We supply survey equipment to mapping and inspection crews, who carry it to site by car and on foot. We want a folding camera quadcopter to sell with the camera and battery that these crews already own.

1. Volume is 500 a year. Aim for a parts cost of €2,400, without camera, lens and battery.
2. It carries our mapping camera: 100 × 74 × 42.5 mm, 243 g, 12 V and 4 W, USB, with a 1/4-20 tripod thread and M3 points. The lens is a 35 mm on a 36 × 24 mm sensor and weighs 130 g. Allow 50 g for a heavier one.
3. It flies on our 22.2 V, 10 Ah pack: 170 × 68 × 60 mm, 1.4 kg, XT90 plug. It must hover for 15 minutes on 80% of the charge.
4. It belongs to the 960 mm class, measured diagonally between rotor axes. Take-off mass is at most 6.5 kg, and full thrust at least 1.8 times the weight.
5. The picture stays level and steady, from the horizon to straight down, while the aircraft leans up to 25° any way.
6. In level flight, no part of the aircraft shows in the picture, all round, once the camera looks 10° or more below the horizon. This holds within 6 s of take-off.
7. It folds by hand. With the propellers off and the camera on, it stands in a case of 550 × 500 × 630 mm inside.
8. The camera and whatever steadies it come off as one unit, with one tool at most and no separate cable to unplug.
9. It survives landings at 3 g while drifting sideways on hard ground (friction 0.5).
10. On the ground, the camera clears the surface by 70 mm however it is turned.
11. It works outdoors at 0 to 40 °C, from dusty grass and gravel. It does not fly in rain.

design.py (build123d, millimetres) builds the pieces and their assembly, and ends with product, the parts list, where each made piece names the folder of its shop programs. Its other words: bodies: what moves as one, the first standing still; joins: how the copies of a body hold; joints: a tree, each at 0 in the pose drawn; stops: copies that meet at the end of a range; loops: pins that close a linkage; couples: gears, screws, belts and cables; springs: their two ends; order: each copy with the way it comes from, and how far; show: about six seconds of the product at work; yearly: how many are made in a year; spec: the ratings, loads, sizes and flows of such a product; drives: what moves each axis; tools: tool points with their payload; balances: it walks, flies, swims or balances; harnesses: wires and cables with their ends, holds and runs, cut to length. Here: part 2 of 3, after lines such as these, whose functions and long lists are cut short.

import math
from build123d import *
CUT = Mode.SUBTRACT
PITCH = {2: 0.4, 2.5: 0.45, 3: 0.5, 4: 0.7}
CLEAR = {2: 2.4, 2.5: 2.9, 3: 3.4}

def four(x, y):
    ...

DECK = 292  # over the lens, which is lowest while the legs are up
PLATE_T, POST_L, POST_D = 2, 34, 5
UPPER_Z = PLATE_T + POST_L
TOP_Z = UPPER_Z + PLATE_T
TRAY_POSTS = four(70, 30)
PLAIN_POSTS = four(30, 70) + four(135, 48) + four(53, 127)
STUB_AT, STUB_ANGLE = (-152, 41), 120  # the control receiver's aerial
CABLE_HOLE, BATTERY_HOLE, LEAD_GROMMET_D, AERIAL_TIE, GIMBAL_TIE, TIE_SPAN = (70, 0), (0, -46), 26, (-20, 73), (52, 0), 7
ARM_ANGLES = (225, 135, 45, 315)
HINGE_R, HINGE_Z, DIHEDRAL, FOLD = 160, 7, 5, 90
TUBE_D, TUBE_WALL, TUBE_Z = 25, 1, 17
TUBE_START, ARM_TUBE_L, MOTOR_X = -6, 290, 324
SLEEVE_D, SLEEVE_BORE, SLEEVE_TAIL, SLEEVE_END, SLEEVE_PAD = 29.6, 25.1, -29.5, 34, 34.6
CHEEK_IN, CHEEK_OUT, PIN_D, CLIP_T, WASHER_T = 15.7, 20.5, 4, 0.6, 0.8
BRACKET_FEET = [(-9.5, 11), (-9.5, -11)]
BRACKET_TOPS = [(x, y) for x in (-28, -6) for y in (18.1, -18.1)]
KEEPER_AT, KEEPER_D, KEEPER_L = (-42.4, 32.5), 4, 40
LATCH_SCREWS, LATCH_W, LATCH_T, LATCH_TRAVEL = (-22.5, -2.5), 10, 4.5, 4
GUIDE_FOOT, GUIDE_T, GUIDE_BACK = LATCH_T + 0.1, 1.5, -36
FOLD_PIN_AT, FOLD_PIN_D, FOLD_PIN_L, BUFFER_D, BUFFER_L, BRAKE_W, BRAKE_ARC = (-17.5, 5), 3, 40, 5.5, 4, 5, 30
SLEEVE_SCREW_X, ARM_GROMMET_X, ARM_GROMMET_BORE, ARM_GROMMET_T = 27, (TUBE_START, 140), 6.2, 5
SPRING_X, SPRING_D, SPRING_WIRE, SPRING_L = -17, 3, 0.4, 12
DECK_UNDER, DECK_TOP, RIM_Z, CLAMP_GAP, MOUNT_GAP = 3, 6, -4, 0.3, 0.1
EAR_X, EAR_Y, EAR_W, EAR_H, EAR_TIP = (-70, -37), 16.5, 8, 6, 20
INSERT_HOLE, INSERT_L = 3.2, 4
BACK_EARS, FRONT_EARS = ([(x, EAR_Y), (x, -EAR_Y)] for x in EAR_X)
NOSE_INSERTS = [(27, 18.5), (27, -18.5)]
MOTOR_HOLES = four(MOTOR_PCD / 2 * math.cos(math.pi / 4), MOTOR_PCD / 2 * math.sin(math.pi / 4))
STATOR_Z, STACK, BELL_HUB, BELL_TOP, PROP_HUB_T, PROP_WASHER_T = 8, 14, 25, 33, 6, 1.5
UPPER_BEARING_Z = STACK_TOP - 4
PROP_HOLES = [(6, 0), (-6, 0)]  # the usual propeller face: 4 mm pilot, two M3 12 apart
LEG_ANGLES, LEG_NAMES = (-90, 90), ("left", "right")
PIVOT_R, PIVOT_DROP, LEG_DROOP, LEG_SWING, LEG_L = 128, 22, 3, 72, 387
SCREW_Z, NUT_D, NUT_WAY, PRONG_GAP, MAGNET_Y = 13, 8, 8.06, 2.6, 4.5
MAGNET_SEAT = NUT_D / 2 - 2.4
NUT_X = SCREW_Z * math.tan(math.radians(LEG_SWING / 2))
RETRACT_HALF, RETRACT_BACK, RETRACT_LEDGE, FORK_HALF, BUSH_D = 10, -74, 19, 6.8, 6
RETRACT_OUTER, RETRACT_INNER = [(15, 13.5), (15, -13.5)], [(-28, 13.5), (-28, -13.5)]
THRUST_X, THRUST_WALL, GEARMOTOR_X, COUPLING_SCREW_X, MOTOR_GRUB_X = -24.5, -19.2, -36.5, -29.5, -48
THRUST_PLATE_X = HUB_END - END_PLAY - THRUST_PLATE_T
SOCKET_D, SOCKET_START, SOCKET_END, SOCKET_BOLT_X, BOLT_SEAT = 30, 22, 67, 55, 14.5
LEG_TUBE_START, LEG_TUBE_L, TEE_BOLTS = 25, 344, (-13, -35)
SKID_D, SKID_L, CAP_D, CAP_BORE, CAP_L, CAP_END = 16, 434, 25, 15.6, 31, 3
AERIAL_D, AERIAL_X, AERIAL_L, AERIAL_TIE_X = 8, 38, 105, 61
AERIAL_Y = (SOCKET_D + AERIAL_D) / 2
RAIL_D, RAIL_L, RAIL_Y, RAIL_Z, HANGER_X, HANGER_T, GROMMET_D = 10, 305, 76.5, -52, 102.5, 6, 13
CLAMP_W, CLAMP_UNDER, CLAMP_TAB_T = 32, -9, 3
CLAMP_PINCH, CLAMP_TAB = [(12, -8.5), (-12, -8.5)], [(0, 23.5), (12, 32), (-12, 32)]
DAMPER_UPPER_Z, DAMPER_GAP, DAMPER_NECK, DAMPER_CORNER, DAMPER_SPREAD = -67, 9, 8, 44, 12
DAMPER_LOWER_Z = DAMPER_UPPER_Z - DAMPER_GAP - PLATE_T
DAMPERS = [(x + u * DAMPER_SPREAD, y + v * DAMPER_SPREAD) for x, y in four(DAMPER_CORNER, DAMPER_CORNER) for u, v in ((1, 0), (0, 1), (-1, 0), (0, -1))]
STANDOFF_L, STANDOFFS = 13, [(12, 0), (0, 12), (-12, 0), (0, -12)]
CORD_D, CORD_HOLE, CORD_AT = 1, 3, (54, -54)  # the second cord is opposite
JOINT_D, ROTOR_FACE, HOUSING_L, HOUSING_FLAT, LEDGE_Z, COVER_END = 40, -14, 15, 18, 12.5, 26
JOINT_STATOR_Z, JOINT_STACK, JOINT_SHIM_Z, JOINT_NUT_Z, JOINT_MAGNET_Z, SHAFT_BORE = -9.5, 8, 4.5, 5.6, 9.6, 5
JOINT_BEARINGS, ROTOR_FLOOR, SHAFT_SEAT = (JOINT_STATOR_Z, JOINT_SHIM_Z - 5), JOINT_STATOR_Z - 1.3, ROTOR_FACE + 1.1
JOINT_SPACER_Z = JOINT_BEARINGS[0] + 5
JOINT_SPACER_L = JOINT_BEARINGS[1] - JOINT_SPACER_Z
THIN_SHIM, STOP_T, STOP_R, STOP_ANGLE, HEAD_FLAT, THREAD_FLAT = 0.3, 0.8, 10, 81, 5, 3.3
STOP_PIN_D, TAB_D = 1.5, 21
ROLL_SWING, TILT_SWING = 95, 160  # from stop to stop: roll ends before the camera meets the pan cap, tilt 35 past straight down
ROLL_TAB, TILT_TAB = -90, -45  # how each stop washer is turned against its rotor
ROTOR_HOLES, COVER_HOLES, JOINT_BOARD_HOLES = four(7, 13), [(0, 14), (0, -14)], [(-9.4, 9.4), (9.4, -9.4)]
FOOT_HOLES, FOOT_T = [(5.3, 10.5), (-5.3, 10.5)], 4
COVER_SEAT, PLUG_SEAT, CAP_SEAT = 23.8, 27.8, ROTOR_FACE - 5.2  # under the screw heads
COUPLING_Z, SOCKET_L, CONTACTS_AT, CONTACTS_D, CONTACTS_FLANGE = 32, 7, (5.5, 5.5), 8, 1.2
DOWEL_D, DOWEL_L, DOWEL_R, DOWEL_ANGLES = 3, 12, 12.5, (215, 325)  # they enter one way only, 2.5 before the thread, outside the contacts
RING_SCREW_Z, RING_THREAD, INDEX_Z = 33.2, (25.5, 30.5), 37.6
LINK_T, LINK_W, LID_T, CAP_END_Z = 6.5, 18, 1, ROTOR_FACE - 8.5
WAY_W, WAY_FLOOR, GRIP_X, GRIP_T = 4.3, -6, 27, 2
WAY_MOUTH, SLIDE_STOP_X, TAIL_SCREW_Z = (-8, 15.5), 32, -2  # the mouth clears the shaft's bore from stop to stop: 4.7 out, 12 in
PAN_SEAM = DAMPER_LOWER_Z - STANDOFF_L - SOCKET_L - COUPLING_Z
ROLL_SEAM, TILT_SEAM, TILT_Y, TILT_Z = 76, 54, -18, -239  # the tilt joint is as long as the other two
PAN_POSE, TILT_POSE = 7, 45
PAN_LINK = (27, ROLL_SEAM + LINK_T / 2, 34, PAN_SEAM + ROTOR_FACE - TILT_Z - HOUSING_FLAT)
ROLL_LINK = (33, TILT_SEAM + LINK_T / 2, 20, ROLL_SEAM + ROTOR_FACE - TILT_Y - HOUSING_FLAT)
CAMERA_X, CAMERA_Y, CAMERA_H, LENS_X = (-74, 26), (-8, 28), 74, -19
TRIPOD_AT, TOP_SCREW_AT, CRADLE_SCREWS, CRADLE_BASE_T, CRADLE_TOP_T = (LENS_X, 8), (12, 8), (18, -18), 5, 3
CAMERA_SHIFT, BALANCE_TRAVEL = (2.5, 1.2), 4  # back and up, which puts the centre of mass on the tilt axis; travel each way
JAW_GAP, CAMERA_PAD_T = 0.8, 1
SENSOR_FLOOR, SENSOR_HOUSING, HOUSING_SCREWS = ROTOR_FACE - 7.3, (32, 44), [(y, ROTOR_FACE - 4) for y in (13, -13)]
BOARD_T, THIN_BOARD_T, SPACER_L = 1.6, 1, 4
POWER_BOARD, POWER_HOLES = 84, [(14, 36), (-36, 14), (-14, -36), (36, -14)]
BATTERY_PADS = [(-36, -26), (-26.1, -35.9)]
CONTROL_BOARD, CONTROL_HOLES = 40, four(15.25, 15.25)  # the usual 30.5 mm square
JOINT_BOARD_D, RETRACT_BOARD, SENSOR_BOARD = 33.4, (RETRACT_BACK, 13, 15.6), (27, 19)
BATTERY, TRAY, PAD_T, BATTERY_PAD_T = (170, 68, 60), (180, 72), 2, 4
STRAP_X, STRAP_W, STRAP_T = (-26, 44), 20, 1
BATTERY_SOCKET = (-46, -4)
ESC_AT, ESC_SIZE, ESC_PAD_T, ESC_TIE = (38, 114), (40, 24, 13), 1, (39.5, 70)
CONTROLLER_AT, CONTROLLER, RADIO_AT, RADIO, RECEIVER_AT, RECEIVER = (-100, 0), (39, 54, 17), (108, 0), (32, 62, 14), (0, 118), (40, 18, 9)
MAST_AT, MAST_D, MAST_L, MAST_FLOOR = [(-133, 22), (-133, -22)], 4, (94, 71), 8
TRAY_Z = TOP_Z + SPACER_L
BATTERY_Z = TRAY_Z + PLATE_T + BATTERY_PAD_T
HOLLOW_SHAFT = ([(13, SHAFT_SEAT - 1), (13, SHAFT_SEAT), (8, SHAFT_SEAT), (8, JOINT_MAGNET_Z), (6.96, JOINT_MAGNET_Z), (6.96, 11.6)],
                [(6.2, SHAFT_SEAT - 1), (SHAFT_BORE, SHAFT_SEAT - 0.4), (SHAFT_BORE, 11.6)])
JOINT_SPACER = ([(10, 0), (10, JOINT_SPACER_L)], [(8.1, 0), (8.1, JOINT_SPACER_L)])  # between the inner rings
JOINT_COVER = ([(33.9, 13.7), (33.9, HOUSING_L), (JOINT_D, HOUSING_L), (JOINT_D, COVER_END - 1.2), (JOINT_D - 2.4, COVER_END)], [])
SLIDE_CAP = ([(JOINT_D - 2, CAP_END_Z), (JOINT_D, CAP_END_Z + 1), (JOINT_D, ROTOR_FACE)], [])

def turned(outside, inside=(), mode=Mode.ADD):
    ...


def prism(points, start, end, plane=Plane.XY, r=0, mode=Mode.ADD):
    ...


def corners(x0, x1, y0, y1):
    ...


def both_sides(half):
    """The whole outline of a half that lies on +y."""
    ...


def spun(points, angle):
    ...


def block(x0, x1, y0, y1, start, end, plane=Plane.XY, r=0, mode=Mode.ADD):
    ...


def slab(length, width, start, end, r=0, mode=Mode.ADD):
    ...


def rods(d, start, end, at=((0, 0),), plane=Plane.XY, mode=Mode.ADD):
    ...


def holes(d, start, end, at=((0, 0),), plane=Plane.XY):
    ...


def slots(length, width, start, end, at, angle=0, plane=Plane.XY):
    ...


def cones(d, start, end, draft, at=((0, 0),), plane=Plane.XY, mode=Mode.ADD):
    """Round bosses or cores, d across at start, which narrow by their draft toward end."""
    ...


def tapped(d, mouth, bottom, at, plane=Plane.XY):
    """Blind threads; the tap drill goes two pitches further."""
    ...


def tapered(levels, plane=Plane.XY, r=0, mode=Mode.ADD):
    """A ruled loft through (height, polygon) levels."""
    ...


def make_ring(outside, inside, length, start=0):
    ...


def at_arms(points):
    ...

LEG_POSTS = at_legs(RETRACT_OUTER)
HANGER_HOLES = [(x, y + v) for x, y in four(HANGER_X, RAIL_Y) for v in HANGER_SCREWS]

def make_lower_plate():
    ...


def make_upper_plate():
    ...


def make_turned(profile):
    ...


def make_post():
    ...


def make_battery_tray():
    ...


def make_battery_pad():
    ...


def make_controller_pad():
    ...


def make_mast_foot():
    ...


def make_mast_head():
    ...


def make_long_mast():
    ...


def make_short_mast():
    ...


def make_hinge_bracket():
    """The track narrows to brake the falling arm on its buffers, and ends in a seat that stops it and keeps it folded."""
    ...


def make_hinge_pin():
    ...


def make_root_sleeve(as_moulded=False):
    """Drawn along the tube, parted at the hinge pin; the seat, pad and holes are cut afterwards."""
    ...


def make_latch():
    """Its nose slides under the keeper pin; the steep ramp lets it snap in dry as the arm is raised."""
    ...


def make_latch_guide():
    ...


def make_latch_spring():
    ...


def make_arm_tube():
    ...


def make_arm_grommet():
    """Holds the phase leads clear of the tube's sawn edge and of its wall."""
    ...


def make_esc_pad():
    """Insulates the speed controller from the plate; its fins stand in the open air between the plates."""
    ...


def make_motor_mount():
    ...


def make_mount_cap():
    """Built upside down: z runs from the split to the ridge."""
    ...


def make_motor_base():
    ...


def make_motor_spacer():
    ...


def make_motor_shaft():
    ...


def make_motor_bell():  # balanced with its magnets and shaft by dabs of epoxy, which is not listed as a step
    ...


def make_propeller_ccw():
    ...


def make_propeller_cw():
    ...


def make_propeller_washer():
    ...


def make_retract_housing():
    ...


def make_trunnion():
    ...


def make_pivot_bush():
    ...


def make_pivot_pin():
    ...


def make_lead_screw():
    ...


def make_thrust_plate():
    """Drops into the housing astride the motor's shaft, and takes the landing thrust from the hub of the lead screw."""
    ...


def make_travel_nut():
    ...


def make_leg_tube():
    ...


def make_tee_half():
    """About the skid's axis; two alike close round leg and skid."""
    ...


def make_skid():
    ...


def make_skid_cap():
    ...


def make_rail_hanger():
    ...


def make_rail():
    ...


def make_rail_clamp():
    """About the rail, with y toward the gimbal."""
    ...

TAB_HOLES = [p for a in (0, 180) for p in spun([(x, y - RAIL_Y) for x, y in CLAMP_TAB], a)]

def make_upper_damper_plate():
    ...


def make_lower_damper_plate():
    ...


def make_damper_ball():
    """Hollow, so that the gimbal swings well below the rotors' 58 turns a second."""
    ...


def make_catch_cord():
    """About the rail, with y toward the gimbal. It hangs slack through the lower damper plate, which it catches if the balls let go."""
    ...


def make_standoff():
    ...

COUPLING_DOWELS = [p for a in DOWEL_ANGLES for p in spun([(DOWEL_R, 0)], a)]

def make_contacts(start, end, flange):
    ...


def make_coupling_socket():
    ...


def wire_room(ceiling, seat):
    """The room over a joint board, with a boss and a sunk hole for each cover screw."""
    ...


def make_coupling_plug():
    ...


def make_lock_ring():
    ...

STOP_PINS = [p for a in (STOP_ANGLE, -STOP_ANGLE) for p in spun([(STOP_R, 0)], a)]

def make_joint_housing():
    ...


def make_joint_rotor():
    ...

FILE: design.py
def make_hollow_shaft():
    with BuildPart() as part:
        turned(*HOLLOW_SHAFT)
        block(HEAD_FLAT, 8, -8, 8, ROTOR_FACE, SHAFT_SEAT, mode=CUT)
        block(THREAD_FLAT, 8, -8, 8, JOINT_SHIM_Z, LEDGE_Z, mode=CUT)  # clocks the stop washer
    return part.part


def make_joint_spacer():
    return make_turned(JOINT_SPACER)


def make_tab_washer(turn, swing):
    """Keyed to the shaft's flat. Its tab swings between two pins, so that no hand can wind up the wires."""
    half = 180 - STOP_ANGLE - swing / 2 - math.degrees(math.asin(STOP_PIN_D / 2 / STOP_R))
    with BuildPart() as part:
        rods(TAB_D, 0, STOP_T)
        prism([(0, 0), *both_sides(spun([(-TAB_D, 0)], -half))], 0, STOP_T, mode=Mode.INTERSECT)
        rods(17.6, 0, STOP_T)
        holes(8.1, 0, STOP_T)
        prism(spun(corners(THREAD_FLAT + 0.05, 5, -4, 4), -turn), 0, STOP_T)
    return part.part


def make_stop_washer():
    return make_tab_washer(ROLL_TAB, ROLL_SWING)


def make_tilt_stop_washer():
    return make_tab_washer(TILT_TAB, TILT_SWING)


def make_joint_cover():
    with BuildPart() as part:
        turned(*JOINT_COVER)
        wire_room(COVER_END - 1, COVER_SEAT)
    return part.part


THUMB_Z = ROTOR_FACE - LINK_T / 2


def rotor_screw_holes():
    holes(CLEAR[2], CAP_END_Z, ROTOR_FACE, ROTOR_HOLES)
    holes(4.2, CAP_END_Z, CAP_SEAT, ROTOR_HOLES)


def make_slide_cap():
    """A link slides in it for balancing, and the thumb screw locks it."""
    with BuildPart() as part:
        turned(*SLIDE_CAP)
        block(-25, 25, -LINK_W / 2, LINK_W / 2 + 0.2, ROTOR_FACE - LINK_T - 0.05, ROTOR_FACE, mode=CUT)
        rotor_screw_holes()
        holes(3, -25, 0, [(0, THUMB_Z)], Plane.XZ)
    return part.part


def link_side(link, offset, slant=None):
    """Four points along one side of a link, offset outward from its middle line; slant: that of its slanted part."""
    tail, reach, run, drop = link
    shift = (offset if slant is None else slant) * math.sqrt(2) - offset
    y = -LINK_T / 2
    return [(-tail, y + offset), (reach - run + shift, y + offset, 6 + offset), (reach + offset, y - run + shift, 6 + offset), (reach + offset, -drop)]


def link_outline(link, inset=0):
    outer, inner = link_side(link, LINK_T / 2 - inset), link_side(link, inset - LINK_T / 2, inset - 7.5)
    return [(*outer[0], 2), *outer[1:], *inner[:0:-1], (*inner[0], 2)]


def lid_screws(link):
    (x0, y0, _), (x1, y1, _) = link_side(link, -4.7)[1:3]
    return [(x0 + 1, y0 - 1), (x1 - 1, y1 + 1), (-24.5, -LINK_T / 2)]  # the last one keeps a loosened link in its cap


def make_link(link):
    """A hollow cranked arm from a rotor's face to the flat of the next housing."""
    tail, reach, _, drop = link
    face, top = reach + LINK_T / 2, LINK_W / 2 - LID_T
    toe = face - LINK_T + HOUSING_L
    side = link_outline(link)
    side[3:4] = [(face, FOOT_T - drop, 2.1), (toe, FOOT_T - drop, 1), (toe, -drop)]
    outer, inner = (link_side((21, *link[1:3], drop + 5), offset) for offset in (WAY_W / 2, -WAY_W / 2))
    with BuildPart() as part:
        prism(side, -LINK_W / 2, top)
        prism([(*outer[0], 2.1), *outer[1:], *inner[:0:-1], (*inner[0], 2.1)], WAY_FLOOR, top, mode=CUT)  # cable way
        block(*WAY_MOUTH, -3, 1, -3.5, top, mode=CUT)
        holes(2.7, drop - FOOT_T, drop, [(face - LINK_T + z, -y) for y, z in FOOT_HOLES], Plane.XZ)
        tapped(2, top, top - 5, lid_screws(link))
        holes(2, -LINK_W / 2, WAY_FLOOR, [(SLIDE_STOP_X, -LINK_T / 2)])
        tapped(2, -tail, 4 - tail, [(-LINK_T / 2, TAIL_SCREW_Z)], Plane.YZ)
    return part.part


def make_lid(link):
    with BuildPart() as part:
        prism(link_outline((*link[:3], link[3] - 0.2), 0.2), 0, LID_T)
        holes(2.2, 0, LID_T, lid_screws(link))
    return part.part


def make_cable_grip():
    with BuildPart() as part:
        block(WAY_FLOOR, LINK_W / 2 - LID_T, -WAY_W / 2, WAY_W / 2, 0, GRIP_T)
        holes(2.5, 0, GRIP_T)
    return part.part


def make_pan_arm():
    return make_link(PAN_LINK)


def make_roll_arm():
    return make_link(ROLL_LINK)


def make_pan_lid():
    return make_lid(PAN_LINK)


def make_roll_lid():
    return make_lid(ROLL_LINK)


def make_sensor_housing():
    front = -SENSOR_HOUSING[0] / 2
    with BuildPart() as part:
        slab(*SENSOR_HOUSING, CAP_END_Z, ROTOR_FACE, r=6)
        holes(5, CAP_END_Z, ROTOR_FACE, [(front - 1.7, y) for y in (-7, 0, 7)])  # ribbed front
        tapped(2, front, front + 4, HOUSING_SCREWS, Plane.YZ)
        slab(SENSOR_BOARD[0] + 1, SENSOR_BOARD[1] + 1, SENSOR_FLOOR, ROTOR_FACE, r=2, mode=CUT)
        block(10, 17, -6.5, 6.5, SENSOR_FLOOR, ROTOR_FACE, mode=CUT)  # camera lead
        rotor_screw_holes()
        holes(3, CAP_END_Z, ROTOR_FACE, [(0, y) for y in CRADLE_SCREWS])
    return part.part


CRADLE_FACE, CRADLE_SEAT = TILT_SEAM + CAP_END_Z, CAMERA_X[1] + 2


def make_cradle():
    inside, half, jaw = CRADLE_SEAT, CAMERA_H / 2, CAMERA_H / 2 + JAW_GAP
    side = [(LENS_X - 15, -half - CRADLE_BASE_T, 2), (CRADLE_FACE, -half - CRADLE_BASE_T, 2), (CRADLE_FACE, jaw + CRADLE_TOP_T, 5), (4, jaw + CRADLE_TOP_T, 1),
            (4, jaw, 1), (inside, jaw, 3.2), (inside, -half, 3.2), (LENS_X - 15, -half, 1)]
    with BuildPart() as part:
        prism(side, -17, 11, Plane.XZ)
        slots(CLEAR[3] + 2 * BALANCE_TRAVEL, CLEAR[3], inside, CRADLE_FACE, [(-CAMERA_SHIFT[0], z - CAMERA_SHIFT[1]) for z in CRADLE_SCREWS], plane=Plane.YZ)
        block(-8, 20, -6, 12, -CAMERA_H, 0, r=4, mode=CUT)
        holes(6.6, -CAMERA_H, 0, [TRIPOD_AT])  # 1/4-20 UNC tripod screw, ISO 1222
        holes(CLEAR[3], 0, CAMERA_H, [TOP_SCREW_AT])
    return part.part


def make_camera_pad():
    """Takes up the tolerance of the camera's height under the cradle's upper jaw."""
    with BuildPart() as part:
        slab(12, 14, 0, CAMERA_PAD_T, r=2)
        holes(CLEAR[3], 0, CAMERA_PAD_T)
    return part.part


# Boards
def make_power_board():
    with BuildPart() as part:
        slab(POWER_BOARD, POWER_BOARD, 0, BOARD_T, r=5)
        holes(3.2, 0, BOARD_T, POWER_HOLES)
        holes(4.4, 0, BOARD_T, BATTERY_PADS)
    return part.part


def make_retract_board():
    back, front, width = RETRACT_BOARD
    with BuildPart() as part:
        block(back, front, -width / 2, width / 2, 0, THIN_BOARD_T, r=1)
    return part.part


def make_control_board():
    with BuildPart() as part:
        slab(CONTROL_BOARD, CONTROL_BOARD, 0, BOARD_T, r=4)
        holes(3.2, 0, BOARD_T, CONTROL_HOLES)
    return part.part


def make_joint_board():
    with BuildPart() as part:
        rods(JOINT_BOARD_D, 0, THIN_BOARD_T)
        holes(7, 0, THIN_BOARD_T)
        slots(14, 5, 0, THIN_BOARD_T, [(17.5, 0)])
        holes(2.2, 0, THIN_BOARD_T, COVER_HOLES + JOINT_BOARD_HOLES)
    return part.part


def make_sensor_board():
    with BuildPart() as part:
        slab(*SENSOR_BOARD, 0, THIN_BOARD_T, r=2)
    return part.part


# Bought parts.
def key_socket(across, top, depth):
    with BuildSketch(Plane.XY.offset(top)) as hexagon:
        RegularPolygon(across / 2, 6, major_radius=False)
    extrude(hexagon.sketch, -depth, mode=CUT)


def shank(d, length):
    return [(0.76 * d, -length), (d, 0.12 * d - length), (d, 0)]


def make_cap_screw(d, length):  # ISO 4762
    head, key = {2: (3.8, 1.5), 2.5: (4.5, 2), 3: (5.5, 2.5)}[d]
    with BuildPart() as part:
        turned(shank(d, length) + [(head, 0), (head, 0.9 * d), (0.91 * head, d)])
        key_socket(key, d, 0.55 * d)
    return part.part


def make_button_screw(d, length):  # ISO 7380
    head, high, key = {2.5: (4.7, 1.4, 1.5), 3: (5.7, 1.65, 2)}[d]
    with BuildPart() as part:
        turned(shank(d, length) + [(head, 0), (head, 0.15 * high), (0.88 * head, 0.45 * high), (0.45 * head, high)])
        key_socket(key, high, 0.6 * high)
    return part.part


def make_set_screw(d, length):  # ISO 4026
    with BuildPart() as part:
        turned(shank(d, length))
        key_socket(d / 2, 0, 1.2)
    return part.part


def make_nut(d, across, high, collar=0):
    with BuildPart() as part:
        with BuildSketch():
            RegularPolygon(across / 2, 6, major_radius=False)
        extrude(amount=high)
        if collar:
            cones(across - 0.3, high, high + collar, 14)
        holes(d, 0, high + collar)
    return part.part


def make_dowel(d, length):  # ISO 2338
    return make_turned(([(d - 0.6, 0), (d, 0.3), (d, length - 0.3), (d - 0.6, length)], []))


def make_e_clip():  # DIN 6799 3.2
    with BuildPart() as part:
        turned([(7, 0), (7, CLIP_T)], [(3.2, 0), (3.2, CLIP_T)])
        block(0, 4, -1.35, 1.35, 0, CLIP_T, mode=CUT)
    return part.part


def make_thumb_screw():
    with BuildPart() as part:
        turned(shank(3, 14) + [(5, 0), (5, 2), (8, 2), (8, 6.5), (7, 7)])
        holes(1, 2, 7, [p for a in range(0, 360, 30) for p in spun([(4.2, 0)], a)])
    return part.part


def make_tripod_screw():
    with BuildPart() as part:
        turned(shank(6.35, 9.5) + [(11, 0), (11, 1.5), (8, 3)])
        key_socket(4, 3, 2)
    return part.part


def make_stator(outside, bore, stack, teeth, coil_w, coil_end):
    """A wound stack: the yoke, and round it the teeth with their coils and shoes."""
    root = teeth * (coil_w + 0.15) / (2 * math.pi)
    with BuildPart() as tooth:
        block(root - 0.5, outside / 2 - 1, -coil_w / 2, coil_w / 2, -coil_end, stack + coil_end)
    with BuildPart() as part:
        turned([(2 * root, 0), (2 * root, stack)], [(bore, 0), (bore, stack)])
        turned([(outside, 0), (outside, stack)], [(outside - 2.4, 0), (outside - 2.4, stack)])
        with PolarLocations(0, teeth):
            add(tooth.part)
    return part.part


def make_magnet_ring(outside, bore, length, poles):
    with BuildPart() as part:
        turned([(outside, 0), (outside, length)], [(bore, 0), (bore, length)])
        with BuildSketch():
            with PolarLocations(bore / 2, poles):
                Rectangle(2.6, 0.8)
        extrude(amount=length, mode=CUT)
    return part.part


def make_esc():
    length, width, high = ESC_SIZE
    with BuildPart() as part:
        slab(length, width, 0, high, r=3)
        for y in (-9, -5.4, -1.8, 1.8, 5.4, 9):  # between the fins
            block(-length / 2, length / 2 - 8, y - 1.2, y + 1.2, high - 6, high, mode=CUT)
    return part.part


def make_gearmotor():
    with BuildPart() as part:
        rods(12, -24, -9)
        slab(10, 12, -24, -9, mode=Mode.INTERSECT)
        slab(10, 12, -9, 0, r=0.5)
        rods(4, 0, 0.7)
        holes(3.05, -3, 0.7)
    return part.part


def make_gearmotor_shaft():
    with BuildPart() as part:
        rods(3, -3, 10)
        block(1, 2, -2, 2, 2, 10, mode=CUT)
    return part.part


def make_grommet(bore, hole, wall):
    half = wall / 2
    return make_turned(([(hole + 2, -half - 1.5), (hole + 3.5, -half), (hole, -half), (hole, half), (hole + 3.5, half), (hole + 2, half + 1.5)],
                        [(bore, -half - 1.5), (bore, half + 1.5)]))


def make_stub_aerial():
    with BuildPart() as part:
        rods(7, 14, 22, [(0, 2.4)], Plane.YZ)
        fillet(part.edges().filter_by(GeomType.CIRCLE), 1.4)
        rods(4, 0, 15, [(0, 2.4)], Plane.YZ)
        block(-4, 5, -4, 4, 0, 5, r=1)  # adhesive foot
        rods(1.2, 0, 15, plane=Plane((1, 2, 3), z_dir=(2, 3, 3)))
    return part.part


def make_aerial():
    return make_turned(([(4, 0), (AERIAL_D, 3), (AERIAL_D, AERIAL_L - 1.5), (5, AERIAL_L)], []))


def make_aerial_tie():
    with BuildPart() as part:
        for grow, mode in ((1, Mode.ADD), (0, CUT)):
            big, small = SOCKET_D / 2 + grow, AERIAL_D / 2 + grow
            rise = (big - small) / AERIAL_Y
            run = math.sqrt(1 - rise**2)
            with BuildSketch() as loop:
                with BuildLine():
                    near = ThreePointArc((big * run, big * rise), (0, -big), (-big * run, big * rise))
                    far = ThreePointArc((small * run, AERIAL_Y + small * rise), (0, AERIAL_Y + small), (-small * run, AERIAL_Y + small * rise))
                    Line(near @ 0, far @ 0)
                    Line(near @ 1, far @ 1)
                make_face()
            extrude(loop.sketch, 3, dir=(0, 0, 1), mode=mode)
        block(-2.5, 2.5, -SOCKET_D / 2 - 4.5, -SOCKET_D / 2 - 0.5, -0.8, 3.8)
    return part.part


def make_box(size, r=3):
    with BuildPart() as part:
        slab(size[0], size[1], 0, size[2], r=r)
        chamfer(part.edges().group_by(Axis.Z)[-1], 1)
    return part.part


def make_battery():
    x, y = BATTERY_SOCKET
    with BuildPart() as part:
        Box(*BATTERY, align=(Align.CENTER, Align.CENTER, Align.MIN))
        fillet(part.edges(), 4)
        block(x - 20, x, y - 10.5, y + 10.5, BATTERY[2] - 2, BATTERY[2] + 12, r=1, mode=Mode.ADD)  # XT90 socket
    return part.part


def make_strap():
    half, top = TRAY[1] / 2, PLATE_T + BATTERY_PAD_T + BATTERY[2]
    with BuildPart() as part:
        for t, mode in ((STRAP_T, Mode.ADD), (0, CUT)):
            side = [(half + t, -t, t), (half + t, PLATE_T), (BATTERY[1] / 2 + t, top - 6), (BATTERY[1] / 2 + t, top + t, 4 + t)]
            prism(side + [(-y, *rest) for y, *rest in reversed(side)], -STRAP_W / 2, STRAP_W / 2, Plane.YZ, mode=mode)
    return part.part


def make_satellite_receiver():
    with BuildPart() as part:
        rods(48, 0, 14)
        fillet(part.edges().group_by(Axis.Z)[-1], 6)
        chamfer(part.edges().group_by(Axis.Z)[0], 1)
    return part.part


def make_slip_ring():
    return make_turned(([(6.5, -1), (6.5, 0), (10, 0), (10, 1), (6.5, 1), (6.5, 9)], [(3.05, -1), (3.05, 6), (0, 6), (0, 9)]))


def make_slip_ring_rotor():
    return make_turned(([(SHAFT_BORE - 0.05, -6), (SHAFT_BORE - 0.05, -1.2), (3, -1.2), (3, 5.9)], []))


def make_camera():
    (left, right), (front, back), half = CAMERA_X, CAMERA_Y, CAMERA_H / 2
    with BuildPart() as part:
        block(left, right, -half, half, -back, -front, Plane.XZ, r=5)
        chamfer(part.edges().group_by(Axis.Y)[0] + part.edges().group_by(Axis.Y)[-1], 2)
        tapered([(-front, corners(left + 2.5, left + 17, -28, 24)), (6.5 - front, corners(left + 5, left + 12, -24, 19))], Plane.XZ, r=2)  # grip
        rods(62, -front, 2 - front, [(LENS_X, 0)], Plane.XZ)  # E mount
        rods(7, -front, 2.5 - front, [(LENS_X - 32, -16)], Plane.XZ)  # lens release
        holes(46.1, -front - 6, 2 - front, [(LENS_X, 0)], Plane.XZ)
        holes(49.2, -front - 3.2, -front - 1.5, [(LENS_X, 0)], Plane.XZ)
        holes(3, -front - 4, -front, [(x, z) for x in (left + 12, right - 9) for z in (half - 6, 6 - half)], Plane.XZ)
        holes(3, half - 5, half, [TOP_SCREW_AT, (LENS_X - 5, TOP_SCREW_AT[1]), (left + 12, TOP_SCREW_AT[1])])
        holes(6.35, -half, 6.5 - half, [TRIPOD_AT])
        block(0, 20, -24, 24, left - 1, left + 0.5, Plane.YZ, r=2, mode=CUT)  # card door
    return part.part


def make_lens():
    with BuildPart() as part:
        turned([(49, -5), (49, -3.5), (46, -3.5), (46, 0), (60, 0), (61.5, 1), (61.5, 13), (60.5, 13), (60.5, 14), (61.5, 14), (61.5, 28), (60.5, 28), (60.5, 29), (61.5, 29),
                (61.5, 35), (59, 36.5), (56, 36.5), (55, 40), (45, 46), (41, 46), (40, 44.5)])
        with BuildSketch(Plane.XY.offset(36)):  # the hood's window
            Circle(15.5)
            Rectangle(32, 24, mode=Mode.INTERSECT)
        extrude(amount=12, mode=CUT)
        turned([(14, 33), (22, 36)], mode=CUT)
        with BuildSketch(Plane.XY.offset(15)):  # ribs of the focus ring
            with PolarLocations(30.75, 48):
                Rectangle(0.8, 1.6)
        extrude(amount=12, mode=CUT)
    return part.part


# Places.
def along_x(x=0, y=0, z=0):
    """A piece's z along x, and its x upward."""
    return Plane((x, y, z), x_dir=(0, 0, 1), z_dir=(1, 0, 0)).location


DOWN, ACROSS = Rot(180, 0, 0), Rot(-90, 0, 0)
CRAFT = Pos(0, 0, DECK)
BRACKETS = [CRAFT * Rot(0, 0, a) * Pos(HINGE_R, 0, 0) for a in ARM_ANGLES]
HINGES = [b * Pos(0, 0, HINGE_Z) * ACROSS for b in BRACKETS]
ARMS = [b * Pos(0, 0, HINGE_Z) * Rot(0, -DIHEDRAL, 0) for b in BRACKETS]
MOUNTS = [a * Pos(MOTOR_X, 0, TUBE_Z) for a in ARMS]
MOTORS = [m * Pos(0, 0, DECK_TOP) for m in MOUNTS]
QUARTERS = [(math.copysign(1, x), math.copysign(1, y)) for x, y in at_arms([(0, 0)])]
ESCS = [CRAFT * Pos(u * ESC_AT[0], v * ESC_AT[1], PLATE_T + ESC_PAD_T) * Rot(0, 0, -90 * v) for u, v in QUARTERS]  # leads toward the centre
RETRACTS = [CRAFT * Rot(0, 0, a) * Pos(PIVOT_R, 0, -PIVOT_DROP) for a in LEG_ANGLES]
SCREWS = [r * along_x(z=SCREW_Z) for r in RETRACTS]
LEGS = [r * Rot(0, LEG_DROOP, 0) for r in RETRACTS]
TEES = [leg * Pos(LEG_L, 0, 0) for leg in LEGS]
AERIALS = [leg * along_x() * Rot(0, 0, a) for leg, a in zip(LEGS, (-38, 218))]
HANGERS = [CRAFT * Plane((x, y, 0), x_dir=(0, 1, 0), z_dir=(1, 0, 0)).location for x, y in four(HANGER_X, RAIL_Y)]
CLAMPS = [CRAFT * Rot(0, 0, a) * Pos(0, -RAIL_Y, RAIL_Z) for a in (0, 180)]
MASTS = [CRAFT * Pos(x, y, TOP_Z) for x, y in MAST_AT]
MAST_TOPS = [m * Pos(0, 0, MAST_FLOOR + length) * Rot(0, 0, a) for m, length, a in zip(MASTS, MAST_L, (0, 180))]
STUB = CRAFT * Pos(*STUB_AT, PLATE_T) * Rot(0, 0, STUB_ANGLE)
POWER = CRAFT * Pos(0, 0, PLATE_T + SPACER_L) * Rot(0, 0, 45)
CONTROL = CRAFT * Pos(0, 0, DAMPER_LOWER_Z + PLATE_T + SPACER_L)
PANNED = CRAFT * Rot(0, 0, PAN_POSE)
TILTED = PANNED * Pos(0, TILT_Y, TILT_Z) * Rot(TILT_POSE, 0, 0)
CAMERA = TILTED * Pos(0, *CAMERA_SHIFT)
HOUSINGS = [CRAFT * Pos(0, 0, PAN_SEAM) * Rot(0, 0, 90),
            PANNED * Plane((0, ROLL_SEAM, TILT_Z), x_dir=(0, 0, 1), z_dir=(0, 1, 0)).location,
            PANNED * Plane((TILT_SEAM, TILT_Y, TILT_Z), x_dir=(0, 1, 0), z_dir=(1, 0, 0)).location]
ROTORS = [PANNED * Pos(0, 0, PAN_SEAM) * Rot(0, 0, 90),
          PANNED * Plane((0, ROLL_SEAM, TILT_Z), x_dir=(1, 0, 0), z_dir=(0, 1, 0)).location,
          TILTED * Plane((TILT_SEAM, 0, 0), x_dir=(0, 1, 0), z_dir=(1, 0, 0)).location]
LINKS = [r * Pos(0, 0, ROTOR_FACE) * Rot(90, 0, 0) for r in ROTORS[:2]]
PAN = HOUSINGS[0]


def each(frames, piece, z=0, at=((0, 0),), turn=Location()):
    """A copy at each point of each frame."""
    return [frame * Pos(x, y, z) * turn * piece for frame in frames for x, y in at]


if __name__ == "__main__":
    button_3x6, button_3x8, button_3x12, button_3x35 = (make_button_screw(3, n) for n in (6, 8, 12, 35))
    lock_nut, e_clip, spacer = make_nut(3, 5.5, 2.4, 1.6), make_e_clip(), make_ring(6, 3.2, SPACER_L)
    outer_684, inner_684, outer_688, inner_688 = make_ring(9, 5.7, 4), make_ring(5.6, 4, 4), make_ring(16, 10.7, 5), make_ring(10.6, 8, 5)
    mount, mount_cap, skid_cap, tee_half = make_motor_mount(), make_mount_cap(), make_skid_cap(), make_tee_half()
    mount_screw, cap_2x3, buffer = make_cap_screw(2.5, 12), make_cap_screw(2, 3), make_ring(BUFFER_D, FOLD_PIN_D - 0.1, BUFFER_L)
    thrust_washer, cap_start = make_ring(9, 4.3, WASHER_T), SKID_L / 2 + CAP_END - CAP_L
    thin_shim, insert = make_ring(10, 8.05, THIN_SHIM), make_ring(INSERT_HOLE, 2.5, INSERT_L, -INSERT_L)
    assembly = Compound(children=[
        CRAFT * make_lower_plate(),  # Lower plate-1
        CRAFT * Pos(0, 0, UPPER_Z) * make_upper_plate(),  # Upper plate-1
        *each([CRAFT], make_post(), PLATE_T, TRAY_POSTS + PLAIN_POSTS + LEG_POSTS),  # Post
        *each([CRAFT], button_3x8, 0, TRAY_POSTS + PLAIN_POSTS, DOWN),  # Lower post screw
        *each([CRAFT], button_3x8, TOP_Z, PLAIN_POSTS + LEG_POSTS),  # Upper post screw
        *each(BRACKETS, make_hinge_bracket()),  # Hinge bracket
        *each(BRACKETS, button_3x6, 0, BRACKET_FEET, DOWN),  # Bracket screw
        *each(BRACKETS, make_button_screw(2.5, 6), TOP_Z, BRACKET_TOPS),  # Cheek screw
        *each(BRACKETS, make_ring(KEEPER_D, 0, KEEPER_L), KEEPER_AT[1], [(KEEPER_AT[0], -KEEPER_L / 2)], ACROSS),  # Keeper pin
        *each(HINGES, make_hinge_pin()),  # Hinge pin
        *each(HINGES, e_clip, CHEEK_OUT + 0.1, turn=Rot(0, 0, 180)),  # Hinge clip
        *[h * Pos(0, 0, z) * thrust_washer for h in HINGES for z in (-CHEEK_IN, CHEEK_IN - WASHER_T)],  # Thrust washer
        *each(ARMS, make_root_sleeve()),  # Root sleeve
        *each(ARMS, make_set_screw(3, 3), TUBE_Z - SLEEVE_D / 2 + 0.2, [(SLEEVE_SCREW_X, 0)], DOWN),  # Sleeve screw
        *each(ARMS, make_dowel(FOLD_PIN_D, FOLD_PIN_L), FOLD_PIN_AT[1], [(FOLD_PIN_AT[0], -FOLD_PIN_L / 2)], ACROSS),  # Fold pin
        *each(ARMS, buffer, FOLD_PIN_AT[1], [(FOLD_PIN_AT[0], y) for y in (-FOLD_PIN_L / 2, FOLD_PIN_L / 2 - BUFFER_L)], ACROSS),  # Fold buffer
        *each(ARMS, make_latch()),  # Latch
        *each(ARMS, make_latch_guide(), SLEEVE_PAD),  # Latch guide
        *each(ARMS, make_latch_spring(), turn=along_x(SPRING_X, 0, SLEEVE_PAD + LATCH_T / 2)),  # Latch spring
        *each(ARMS, make_button_screw(2.5, 12), SLEEVE_PAD + GUIDE_FOOT + GUIDE_T, [(x, 0) for x in LATCH_SCREWS]),  # Latch screw
        *each(ARMS, make_arm_tube(), TUBE_Z, [(TUBE_START, 0)]),  # Arm tube
        *each(ARMS, make_arm_grommet(), TUBE_Z, [(x, 0) for x in ARM_GROMMET_X], along_x()),  # Arm grommet
        *each(ESCS, make_esc()),  # Speed controller
        *each(ESCS, make_esc_pad(), -ESC_PAD_T),  # ESC pad
        *each(MOUNTS[:2], mount),  # Orange motor mount
        *each(MOUNTS[2:], mount),  # Black motor mount
        *each(MOUNTS[:2], mount_cap, turn=DOWN),  # Orange mount cap
        *each(MOUNTS[2:], mount_cap, turn=DOWN),  # Black mount cap
        *each(MOUNTS, insert, -EAR_H, FRONT_EARS, DOWN),  # Cap insert
        *each(MOUNTS, insert, EAR_H, BACK_EARS),  # Mount insert
        *each(MOUNTS, insert, RIM_Z + 0.5, NOSE_INSERTS, DOWN),  # Nose insert
        *[copy for m in MOUNTS for copy in each([m], mount_screw, EAR_H, FRONT_EARS) + each([m], mount_screw, -EAR_H, BACK_EARS, DOWN)],  # Mount screw

        *each(MOUNTS, button_3x8, DECK_UNDER, MOTOR_HOLES, DOWN),  # Motor screw
        *each(MOTORS, make_motor_base()),  # Motor base
        *each(MOTORS, make_stator(41, 12, STACK, 24, 2.8, 1.8), STATOR_Z),  # Motor stator
        *each(MOTORS, make_ring(13, 7, 5)),  # Base bearing outer
        *each(MOTORS, make_ring(6.9, 4, 5)),  # Base bearing inner
        *each(MOTORS, outer_684, UPPER_BEARING_Z),  # Motor bearing outer
        *each(MOTORS, inner_684, UPPER_BEARING_Z),  # Motor bearing inner
        *each(MOTORS, make_motor_spacer()),  # Motor spacer
        *each(MOTORS, make_motor_bell()),  # Motor bell
        *each(MOTORS, make_magnet_ring(46, 41.6, STACK, 22), STATOR_Z),  # Motor magnets
        *each(MOTORS, make_motor_shaft()),  # Motor shaft
        *each(MOTORS, e_clip, -CLIP_T - 0.05),  # Motor clip
        *each(MOTORS[0::2], make_propeller_cw(), BELL_TOP),  # Propeller CW
        *each(MOTORS[1::2], make_propeller_ccw(), BELL_TOP),  # Propeller CCW
        *each(MOTORS, make_propeller_washer(), BELL_TOP + PROP_HUB_T),  # Propeller washer
        *each(MOTORS, button_3x12, BELL_TOP + PROP_HUB_T + PROP_WASHER_T, PROP_HOLES),  # Propeller screw
        *each(RETRACTS, make_retract_housing()),  # Retract housing
        *each(RETRACTS, make_cap_screw(3, 10), RETRACT_LEDGE, RETRACT_OUTER + RETRACT_INNER, DOWN),  # Retract screw
        *each(RETRACTS, lock_nut, PIVOT_DROP + PLATE_T, RETRACT_INNER),  # Retract nut
        *each(RETRACTS, make_retract_board(), RETRACT_LEDGE),  # Retract board
        *each(SCREWS, make_gearmotor(), GEARMOTOR_X),  # Gearmotor
        *each(SCREWS, make_gearmotor_shaft(), GEARMOTOR_X),  # Gearmotor shaft
        *each(RETRACTS, make_set_screw(3, 4), SCREW_Z, [(MOTOR_GRUB_X, -RETRACT_HALF)], Rot(90, 0, 0)),  # Gearmotor set screw
        *each(SCREWS, make_lead_screw()),  # Lead screw
        *each(RETRACTS, make_set_screw(2.5, 3), SCREW_Z + 4, [(COUPLING_SCREW_X, 0)]),  # Coupling set screw
        *each(SCREWS, outer_684, THRUST_X),  # Screw bearing outer
        *each(SCREWS, inner_684, THRUST_X),  # Screw bearing inner
        *each(SCREWS, make_thrust_plate(), THRUST_PLATE_X),  # Thrust plate
        *each(RETRACTS, make_travel_nut(), SCREW_Z, [(-NUT_X, 0)], ACROSS),  # Travel nut
        *each(RETRACTS, make_ring(3, 0, 2), SCREW_Z + MAGNET_SEAT, [(-NUT_X, MAGNET_Y)]),  # Limit magnet
        *each(RETRACTS, make_pivot_pin(), turn=ACROSS),  # Pivot pin
        *each(RETRACTS, e_clip, 0, [(0, RETRACT_HALF + 0.1)], ACROSS),  # Pivot clip
        *each(LEGS, make_trunnion()),  # Trunnion
        *each(LEGS, make_pivot_bush(), turn=ACROSS),  # Pivot bush
        *each(LEGS, make_leg_tube(), 0, [(LEG_TUBE_START, 0)]),  # Leg tube
        *each(LEGS, button_3x35, -BOLT_SEAT, [(SOCKET_BOLT_X, 0), *[(LEG_L + x, 0) for x in TEE_BOLTS]], DOWN),  # Leg bolt
        *each(LEGS, lock_nut, BOLT_SEAT, [(SOCKET_BOLT_X, 0), *[(LEG_L + x, 0) for x in TEE_BOLTS]]),  # Leg nut
        *[t * Rot(a, 0, 0) * tee_half for t in TEES for a in (0, 180)],  # Tee half
        *each(TEES, make_skid(), turn=ACROSS),  # Skid
        *[t * Rot(a, 0, 0) * Pos(0, 0, cap_start) * skid_cap for t, a in zip(TEES, (90, -90))],  # Orange skid cap
        *[t * Rot(a, 0, 0) * Pos(0, 0, cap_start) * skid_cap for t, a in zip(TEES, (-90, 90))],  # Grey skid cap
        *each(AERIALS, make_aerial(), AERIAL_X, [(0, AERIAL_Y)]),  # Aerial
        *each(AERIALS, make_aerial_tie(), AERIAL_TIE_X),  # Aerial tie
        *each(HANGERS, make_rail_hanger()),  # Rail hanger
        *each([CRAFT], button_3x8, PLATE_T, HANGER_HOLES),  # Hanger screw
        *each(HANGERS, make_grommet(RAIL_D - 0.5, GROMMET_D, HANGER_T), 0, [(0, RAIL_Z)]),  # Rail grommet
        *each(CLAMPS, make_rail(), turn=along_x()),  # Rail
        *each(CLAMPS, make_rail_clamp()),  # Rail clamp
        *each(CLAMPS, make_catch_cord(), 0, [(CORD_AT[0], 0)]),  # Catch cord
        *each(CLAMPS, make_cap_screw(3, 16), CLAMP_UNDER, CLAMP_PINCH, DOWN),  # Pinch screw
        *each([CRAFT], make_button_screw(3, 10), DAMPER_UPPER_Z - CLAMP_TAB_T, TAB_HOLES, DOWN),  # Tab screw
        *each([CRAFT], lock_nut, DAMPER_UPPER_Z + PLATE_T, TAB_HOLES),  # Tab nut
        CRAFT * Pos(0, 0, DAMPER_UPPER_Z) * make_upper_damper_plate(),  # Upper damper plate-1
        CRAFT * Pos(0, 0, DAMPER_LOWER_Z) * make_lower_damper_plate(),  # Lower damper plate-1
        *each([CRAFT], make_damper_ball(), DAMPER_UPPER_Z - DAMPER_GAP / 2, DAMPERS),  # Damper ball
        *each([PAN], make_standoff(), COUPLING_Z + SOCKET_L, STANDOFFS),  # Standoff
        *each([CRAFT], make_cap_screw(2.5, 20), DAMPER_LOWER_Z + PLATE_T, STANDOFFS),  # Standoff screw
        CONTROL * make_control_board(),  # Control board-1
        *each([CONTROL], spacer, -SPACER_L, CONTROL_HOLES),  # Control spacer
        *each([CONTROL], button_3x12, -SPACER_L - PLATE_T, CONTROL_HOLES, DOWN),  # Control screw
        *each([CONTROL], lock_nut, BOARD_T, CONTROL_HOLES),  # Control nut
        PAN * make_coupling_socket(),  # Coupling socket-1
        PAN * make_coupling_plug(),  # Coupling plug-1
        PAN * make_lock_ring(),  # Lock ring-1
        PAN * Pos(-20.5, 0, RING_SCREW_Z) * Rot(0, -90, 0) * make_cap_screw(2, 4),  # Ring screw-1
        *each([PAN], make_dowel(DOWEL_D, DOWEL_L), COUPLING_Z - 3, COUPLING_DOWELS),  # Coupling dowel
        *each([PAN], make_cap_screw(2, 20), PLUG_SEAT, COVER_HOLES),  # Plug screw
        PAN * make_contacts(COUPLING_Z, COUPLING_Z + SOCKET_L, COUPLING_Z),  # Spring contacts-1
        PAN * make_contacts(COUPLING_Z - 3, COUPLING_Z, COUPLING_Z - CONTACTS_FLANGE),  # Contact pads-1
        PAN * Pos(0, 0, LEDGE_Z + THIN_BOARD_T) * make_slip_ring(),  # Slip ring-1
        PAN * Pos(0, 0, LEDGE_Z + THIN_BOARD_T) * make_slip_ring_rotor(),  # Slip ring rotor-1
        *each(HOUSINGS, make_joint_housing()),  # Joint housing
        *each(HOUSINGS, make_stator(32, 19, JOINT_STACK, 12, 5.7, 1), JOINT_STATOR_Z),  # Joint stator
        *[h * Pos(0, 0, z) * outer_688 for h in HOUSINGS for z in JOINT_BEARINGS],  # Joint bearing outer
        *[h * Pos(0, 0, z) * inner_688 for h in HOUSINGS for z in JOINT_BEARINGS],  # Joint bearing inner
        *each(HOUSINGS, make_joint_spacer(), JOINT_SPACER_Z),  # Joint spacer
        *each(HOUSINGS, make_ring(15.7, 13.5, JOINT_SPACER_L), JOINT_SPACER_Z),  # Preload spring
        *each(HOUSINGS, make_joint_board(), LEDGE_Z),  # Joint board
        *each(HOUSINGS, make_cap_screw(2, 5), LEDGE_Z + THIN_BOARD_T, JOINT_BOARD_HOLES),  # Board screw
        *each(HOUSINGS[1:], make_ring(3.55, 3, 1.8), turn=along_x(HOUSING_FLAT - 1.8, 0, 3.5)),  # Cable bush
        *each(HOUSINGS[1:], make_joint_cover()),  # Joint cover
        *each(HOUSINGS[1:], make_cap_screw(2, 16), COVER_SEAT, COVER_HOLES),  # Cover screw
        *each(ROTORS, make_joint_rotor()),  # Joint rotor
        *each(ROTORS, make_magnet_ring(37, 32.6, JOINT_STACK, 14), JOINT_STATOR_Z),  # Joint magnets
        *each(ROTORS, make_hollow_shaft()),  # Hollow shaft
        *each(ROTORS, make_ring(10, 8.05, 1), ROTOR_FLOOR),  # Thick shim
        *[r * Pos(0, 0, z) * thin_shim for r in ROTORS for z in (ROTOR_FLOOR + 1, JOINT_SHIM_Z)],  # Thin shim
        *each(ROTORS[:2], make_stop_washer(), JOINT_SHIM_Z + THIN_SHIM, turn=Rot(0, 0, ROLL_TAB)),  # Stop washer
        *each(ROTORS[2:], make_tilt_stop_washer(), JOINT_SHIM_Z + THIN_SHIM, turn=Rot(0, 0, TILT_TAB)),  # Tilt stop washer
        *each(HOUSINGS[1:], make_ring(STOP_PIN_D, 0, 4), 2, STOP_PINS),  # Stop pin
        *each(ROTORS, make_nut(8, 13, 4), JOINT_NUT_Z),  # Shaft nut
        *each(ROTORS, make_ring(12, 7, 2.5), JOINT_MAGNET_Z),  # Encoder magnet
        *each(ROTORS[:2], make_slide_cap()),  # Slide cap
        *each(ROTORS, make_cap_screw(2, 8), CAP_SEAT, ROTOR_HOLES, DOWN),  # Rotor screw
        *each(ROTORS[:2], make_thumb_screw(), THUMB_Z, [(0, LINK_W / 2 + 14)], ACROSS),  # Thumb screw
        LINKS[0] * make_pan_arm(),  # Pan arm-1
        LINKS[1] * make_roll_arm(),  # Roll arm-1
        *each(LINKS, make_cable_grip(), turn=along_x(GRIP_X, -LINK_T / 2)),  # Cable grip
        *each(LINKS, cap_2x3, -LINK_W / 2, [(SLIDE_STOP_X, -LINK_T / 2)], DOWN),  # Slide stop screw
        *[f * along_x(-link[0], -LINK_T / 2, TAIL_SCREW_Z) * DOWN * cap_2x3 for f, link in zip(LINKS, (PAN_LINK, ROLL_LINK))],  # Tail screw
        LINKS[0] * Pos(0, 0, LINK_W / 2 - LID_T) * make_pan_lid(),  # Pan lid-1
        LINKS[1] * Pos(0, 0, LINK_W / 2 - LID_T) * make_roll_lid(),  # Roll lid-1
        *each(LINKS[:1], make_cap_screw(2, 5), LINK_W / 2, lid_screws(PAN_LINK)),  # Lid screw
        *each(LINKS[1:], make_cap_screw(2, 5), LINK_W / 2, lid_screws(ROLL_LINK)),  # Lid screw
        *each([h * Plane.YZ.location for h in HOUSINGS[1:]], make_cap_screw(2.5, 8), HOUSING_FLAT + FOOT_T, FOOT_HOLES),  # Foot screw
        ROTORS[2] * make_sensor_housing(),  # Sensor housing-1
        *each([ROTORS[2] * Plane.YZ.location], cap_2x3, -SENSOR_HOUSING[0] / 2, HOUSING_SCREWS, DOWN),  # Housing screw
        ROTORS[2] * Pos(0, 0, SENSOR_FLOOR) * make_sensor_board(),  # Sensor board-1
        CAMERA * make_cradle(),  # Cradle-1
        *each([TILTED * Plane.YZ.location], make_button_screw(3, 10), CRADLE_SEAT, [(0, z) for z in CRADLE_SCREWS], DOWN),  # Cradle screw
        CAMERA * make_camera(),  # Camera-1
        CAMERA * Pos(LENS_X, CAMERA_Y[0] - 2, 0) * Rot(90, 0, 0) * make_lens(),  # Lens-1
        CAMERA * Pos(*TRIPOD_AT, -CAMERA_H / 2 - CRADLE_BASE_T) * DOWN * make_tripod_screw(),  # Tripod screw-1
        CAMERA * Pos(*TOP_SCREW_AT, CAMERA_H / 2 + JAW_GAP - CAMERA_PAD_T) * make_camera_pad(),  # Camera pad-1
        CAMERA * Pos(*TOP_SCREW_AT, CAMERA_H / 2 + JAW_GAP + CRADLE_TOP_T) * button_3x8,  # Camera screw-1
        POWER * make_power_board(),  # Power board-1
        *each([POWER], spacer, -SPACER_L, POWER_HOLES),  # Power spacer
        *each([POWER], button_3x12, -SPACER_L - PLATE_T, POWER_HOLES, DOWN),  # Power screw
        *each([POWER], lock_nut, BOARD_T, POWER_HOLES),  # Power nut
        *each([CRAFT], make_controller_pad(), PLATE_T, [CONTROLLER_AT, RADIO_AT]),  # Controller pad
        CRAFT * Pos(*CONTROLLER_AT, PLATE_T + PAD_T) * make_box(CONTROLLER),  # Flight controller-1
        CRAFT * Pos(*RADIO_AT, PLATE_T + PAD_T) * make_box(RADIO),  # Video radio-1
        CRAFT * Pos(*RECEIVER_AT, PLATE_T) * make_box(RECEIVER),  # Receiver-1
        STUB * make_stub_aerial(),  # Stub aerial-1
        CRAFT * Pos(*BATTERY_HOLE, UPPER_Z + PLATE_T / 2) * make_grommet(11, LEAD_GROMMET_D, PLATE_T),  # Lead grommet-1
        *each([CRAFT], spacer, TOP_Z, TRAY_POSTS),  # Tray spacer
        CRAFT * Pos(0, 0, TRAY_Z) * make_battery_tray(),  # Battery tray-1
        *each([CRAFT], make_button_screw(3, 14), TRAY_Z + PLATE_T, TRAY_POSTS),  # Tray screw
        CRAFT * Pos(0, 0, TRAY_Z + PLATE_T) * make_battery_pad(),  # Battery pad-1
        CRAFT * Pos(0, 0, BATTERY_Z) * make_battery(),  # Battery-1
        *each([CRAFT], make_strap(), TRAY_Z, [(x, 0) for x in STRAP_X]),  # Battery strap
        *each(MASTS, make_mast_foot()),  # Mast foot
        *each(MASTS, button_3x6, -PLATE_T, turn=DOWN),  # Mast screw
        MASTS[0] * Pos(0, 0, MAST_FLOOR) * make_long_mast(),  # Long mast-1
        MASTS[1] * Pos(0, 0, MAST_FLOOR) * make_short_mast(),  # Short mast-1
        *each(MAST_TOPS, make_mast_head()),  # Mast head
        *each(MAST_TOPS, make_satellite_receiver(), 2),  # Satellite receiver
    ])


def spot(frame, x=0, y=0, z=0):
    return [round(v, 3) for v in (frame * Pos(x, y, z)).position]


def way(frame, x=0, y=0, z=0):
    return [round(v, 6) for v in ((frame * Pos(x, y, z)).position - frame.position).normalized()]


def of(k, *names):
    """The copies in the k-th arm, leg or joint; (name, n) where it has n of them."""
    return [f"{name}-{k * n + i + 1}" for name, n in [(x, 1) if isinstance(x, str) else x for x in names] for i in range(n)]


def every(name, count):
    return of(0, (name, count))


def made(name, material, finish, folder=None):
    return {name: {"folder": folder or name.lower().replace(" ", "_"), "material": material, "finish": finish, **({"threads": [THREADS[name]]} if name in THREADS else {})}}


def bought(name, what, finish=None, grams=None, **more):
    return {name: {"bought": what, **({"finish": finish} if finish else {}), **({"grams": grams} if grams else {}), **more}}


def put(copies, frame=None, side=(0, 0, 1), travel=30):
    step = {"put": [copies] if isinstance(copies, str) else copies}
    return step if frame is None else {**step, "from": way(frame, *side), "travel": travel}


def thread(male, d, pitch, start, end):
    return {"male": male, "d": d, "pitch": pitch, "from": start, "to": end}


UP, BELOW, AHEAD, BEHIND, LEFT, RIGHT = (0, 0, 1), (0, 0, -1), (1, 0, 0), (-1, 0, 0), (0, 1, 0), (0, -1, 0)
ALU, HARD_ALU, LAMINATE, NYLON, STAINLESS = "aluminium 6061-T6", "aluminium 7075-T6", "phenolic laminate", "PA6-GF30", "stainless steel 303"
SHAFT_STEEL, CARBON_LAMINATE = "stainless steel 420", "carbon laminate"
ANODISED, CARBON, ORANGE, BLACK, DARK_STEEL = "#2a2a2d anodised", "#303033 plastic", "#e0583a plastic", "#242426 plastic", "blackened steel"
FAMILIES = [
    (CARBON_LAMINATE, CARBON, ["Lower plate", "Upper plate", "Battery tray", "Upper damper plate", "Lower damper plate", "Arm tube"]),
    (LAMINATE, CARBON, ["Leg tube", "Skid", "Rail"]),
    (HARD_ALU, ANODISED, ["Trunnion", "Long mast", "Short mast"]),
    (ALU, "aluminium", ["Post", "Hinge bracket", "Motor spacer", "Joint spacer"]),
    (HARD_ALU, "#b8302a anodised", ["Latch"]),
    (ALU, ANODISED, ["Latch guide", "Motor base", "Motor bell", "Propeller washer", "Retract housing", "Rail hanger", "Rail clamp", "Standoff",
                     "Coupling socket", "Coupling plug", "Lock ring", "Joint housing", "Joint rotor", "Joint cover", "Slide cap", "Pan arm", "Roll arm",
                     "Pan lid", "Roll lid", "Sensor housing", "Cradle", "Mast foot", "Mast head"]),
    (STAINLESS, "stainless steel", ["Hinge pin", "Pivot pin", "Lead screw", "Hollow shaft"]),
    (SHAFT_STEEL, "stainless steel", ["Motor shaft"]),
    ("stainless steel 304", "stainless steel", ["Latch spring", "Stop washer", "Tilt stop washer"]),
    ("brass C360", "brass", ["Travel nut"]),
    ("phosphor bronze", "bronze", ["Pivot bush", "Thrust plate"]),
    (NYLON, CARBON, ["Root sleeve", "Tee half"]),
    ("silicone", "black rubber", ["Damper ball", "Cable grip", "Arm grommet"]),
    ("rubber EPDM", "black rubber", ["ESC pad", "Camera pad"]),
    ("foam", "black foam", ["Battery pad", "Controller pad"]),
    ("FR4", "green plastic", ["Power board", "Retract board", "Control board", "Joint board", "Sensor board"]),
]
THREADS = {"Coupling plug": thread(True, 35, 1, [0, 0, 23], [0, 0, COUPLING_Z]), "Lock ring": thread(False, 35, 1, *([0, 0, z] for z in RING_THREAD)),
           "Lead screw": thread(True, 4, PITCH[4], [0, 0, THRUST_WALL], [0, 0, 15]), "Travel nut": thread(False, 4, PITCH[4], [-NUT_D / 2, 0, 0], [NUT_D / 2, 0, 0])}
ROTOR_KIT, JOINT_KIT = "frameless outrunner motor kit 4114, 320 rpm/V, 22 V 600 W", "frameless gimbal motor kit 3208, 12 V 6 W"
GEARMOTOR, CAMERA_KIT = "N20 geared DC motor 12 V 2 W, 100:1, 330 rpm", "ILX-LR1 mapping camera with 35 mm f/2.8 lens, 12 V 4 W"
SLIP_RING = "capsule slip ring 6.5 mm, 8 ways, 1 A, two of them a screened USB 2.0 pair"
PIECES = [
    *[made(name, material, finish) for material, finish, names in FAMILIES for name in names],
    made("Orange motor mount", NYLON, ORANGE, "motor_mount"), made("Black motor mount", NYLON, BLACK, "motor_mount"),
    made("Orange mount cap", NYLON, ORANGE, "mount_cap"), made("Black mount cap", NYLON, BLACK, "mount_cap"),
    made("Orange skid cap", "rubber EPDM", ORANGE, "skid_cap"), made("Grey skid cap", "rubber EPDM", "#5a5655 plastic", "skid_cap"),
    *[bought(name, size, DARK_STEEL) for size, names in {
        "ISO7380 M3x6": ["Bracket screw", "Mast screw"],
        "ISO7380 M3x8": ["Lower post screw", "Upper post screw", "Hanger screw", "Camera screw"],
        "ISO7380 M3x10": ["Cradle screw"],
        "ISO7380 M3x12": ["Propeller screw", "Control screw", "Power screw"],
        "ISO7380 M3x14": ["Tray screw"], "ISO7380 M3x35": ["Leg bolt"], "ISO7380 M2.5x6": ["Cheek screw"], "ISO7380 M2.5x12": ["Latch screw"],
        "ISO4762 M3x10": ["Retract screw"], "ISO4762 M2.5x8": ["Foot screw"], "ISO4762 M2.5x12": ["Mount screw"], "ISO4762 M2.5x20": ["Standoff screw"],
        "ISO4762 M2x5": ["Board screw", "Lid screw"], "ISO4762 M2x8": ["Rotor screw"], "ISO4762 M2x16": ["Cover screw"], "ISO4762 M2x20": ["Plug screw"],
        "ISO4762 M2x3": ["Slide stop screw", "Tail screw", "Housing screw"],
        "ISO4026 M3x3": ["Sleeve screw"], "ISO4026 M3x4": ["Gearmotor set screw"], "ISO4026 M2.5x3": ["Coupling set screw"],
        "ISO10511 M3": ["Retract nut", "Leg nut", "Tab nut", "Control nut", "Power nut"],
        "DIN6799 3.2": ["Hinge clip", "Motor clip", "Pivot clip"]}.items() for name in names],
    bought("Motor screw", "ISO7380 M3x8"), bought("Tab screw", "ISO7380 M3x10"), bought("Pinch screw", "ISO4762 M3x16"),
    bought("Keeper pin", "hardened dowel pin ISO 8734 4 x 40", "steel", material="bearing steel 100Cr6"),
    bought("Stop pin", "hardened dowel pin ISO 8734 1.5 x 4", "steel", material="bearing steel 100Cr6"),
    bought("Fold pin", "hardened dowel pin ISO 8734 3 x 40", "steel", material="bearing steel 100Cr6"),
    bought("Fold buffer", "polyurethane buffer sleeve 3 x 5.5 x 4, 90 Shore A", "black rubber", material="TPU"),
    bought("Preload spring", "multi-turn wave spring for a 16 bore, 7 free, 30 N at 4", "steel", 0.6, material="spring steel"),
    *[bought(f"Propeller {hand}", f"balanced carbon propeller 18 x 5.5 inch, {hand}", CARBON, 38) for hand in ("CW", "CCW")],
    bought("Ring screw", "ISO4762 M2x4"),
    bought("Coupling dowel", "ISO2338 3x12"), bought("Thrust washer", "NYLON M4"),
    *[bought(f"{name} insert", "heat-set threaded bush M2.5 x 4, knurl 3.5", "brass", material="brass C360",
             threads=[thread(False, 2.5, PITCH[2.5], [0, 0, 0], [0, 0, -INSERT_L])]) for name in ("Cap", "Mount", "Nose")],
    bought("Limit magnet", "MAGNET 3x2"),
    bought("Shaft nut", "ISO4035 M8x0.75", "brass", material="brass C360"),  # not magnetic, as the encoder's magnet lies on it
    *[bought(f"{name} bearing {ring}", f"BEARING {size}") for name, size in (("Base", 624), ("Motor", 684), ("Screw", 684), ("Joint", 688)) for ring in ("outer", "inner")],
    *[bought(f"{name} spacer", "nylon spacer 6 x 3.2 x 4", BLACK, material="PA6") for name in ("Control", "Power", "Tray")],
    bought("Cable bush", "nylon cable bush 3.6 x 3", BLACK, material="PA6"),
    *[bought(f"{name} shim", f"shim ring 8 x 10 x {t}", "steel", material="spring steel") for name, t in (("Thick", 1), ("Thin", THIN_SHIM))],
    bought("Thumb screw", "knurled thumb screw M3 x 14 with locking patch", "stainless steel", 3, threads=[thread(True, 3, 0.5, [0, 0, 0], [0, 0, -14])]),
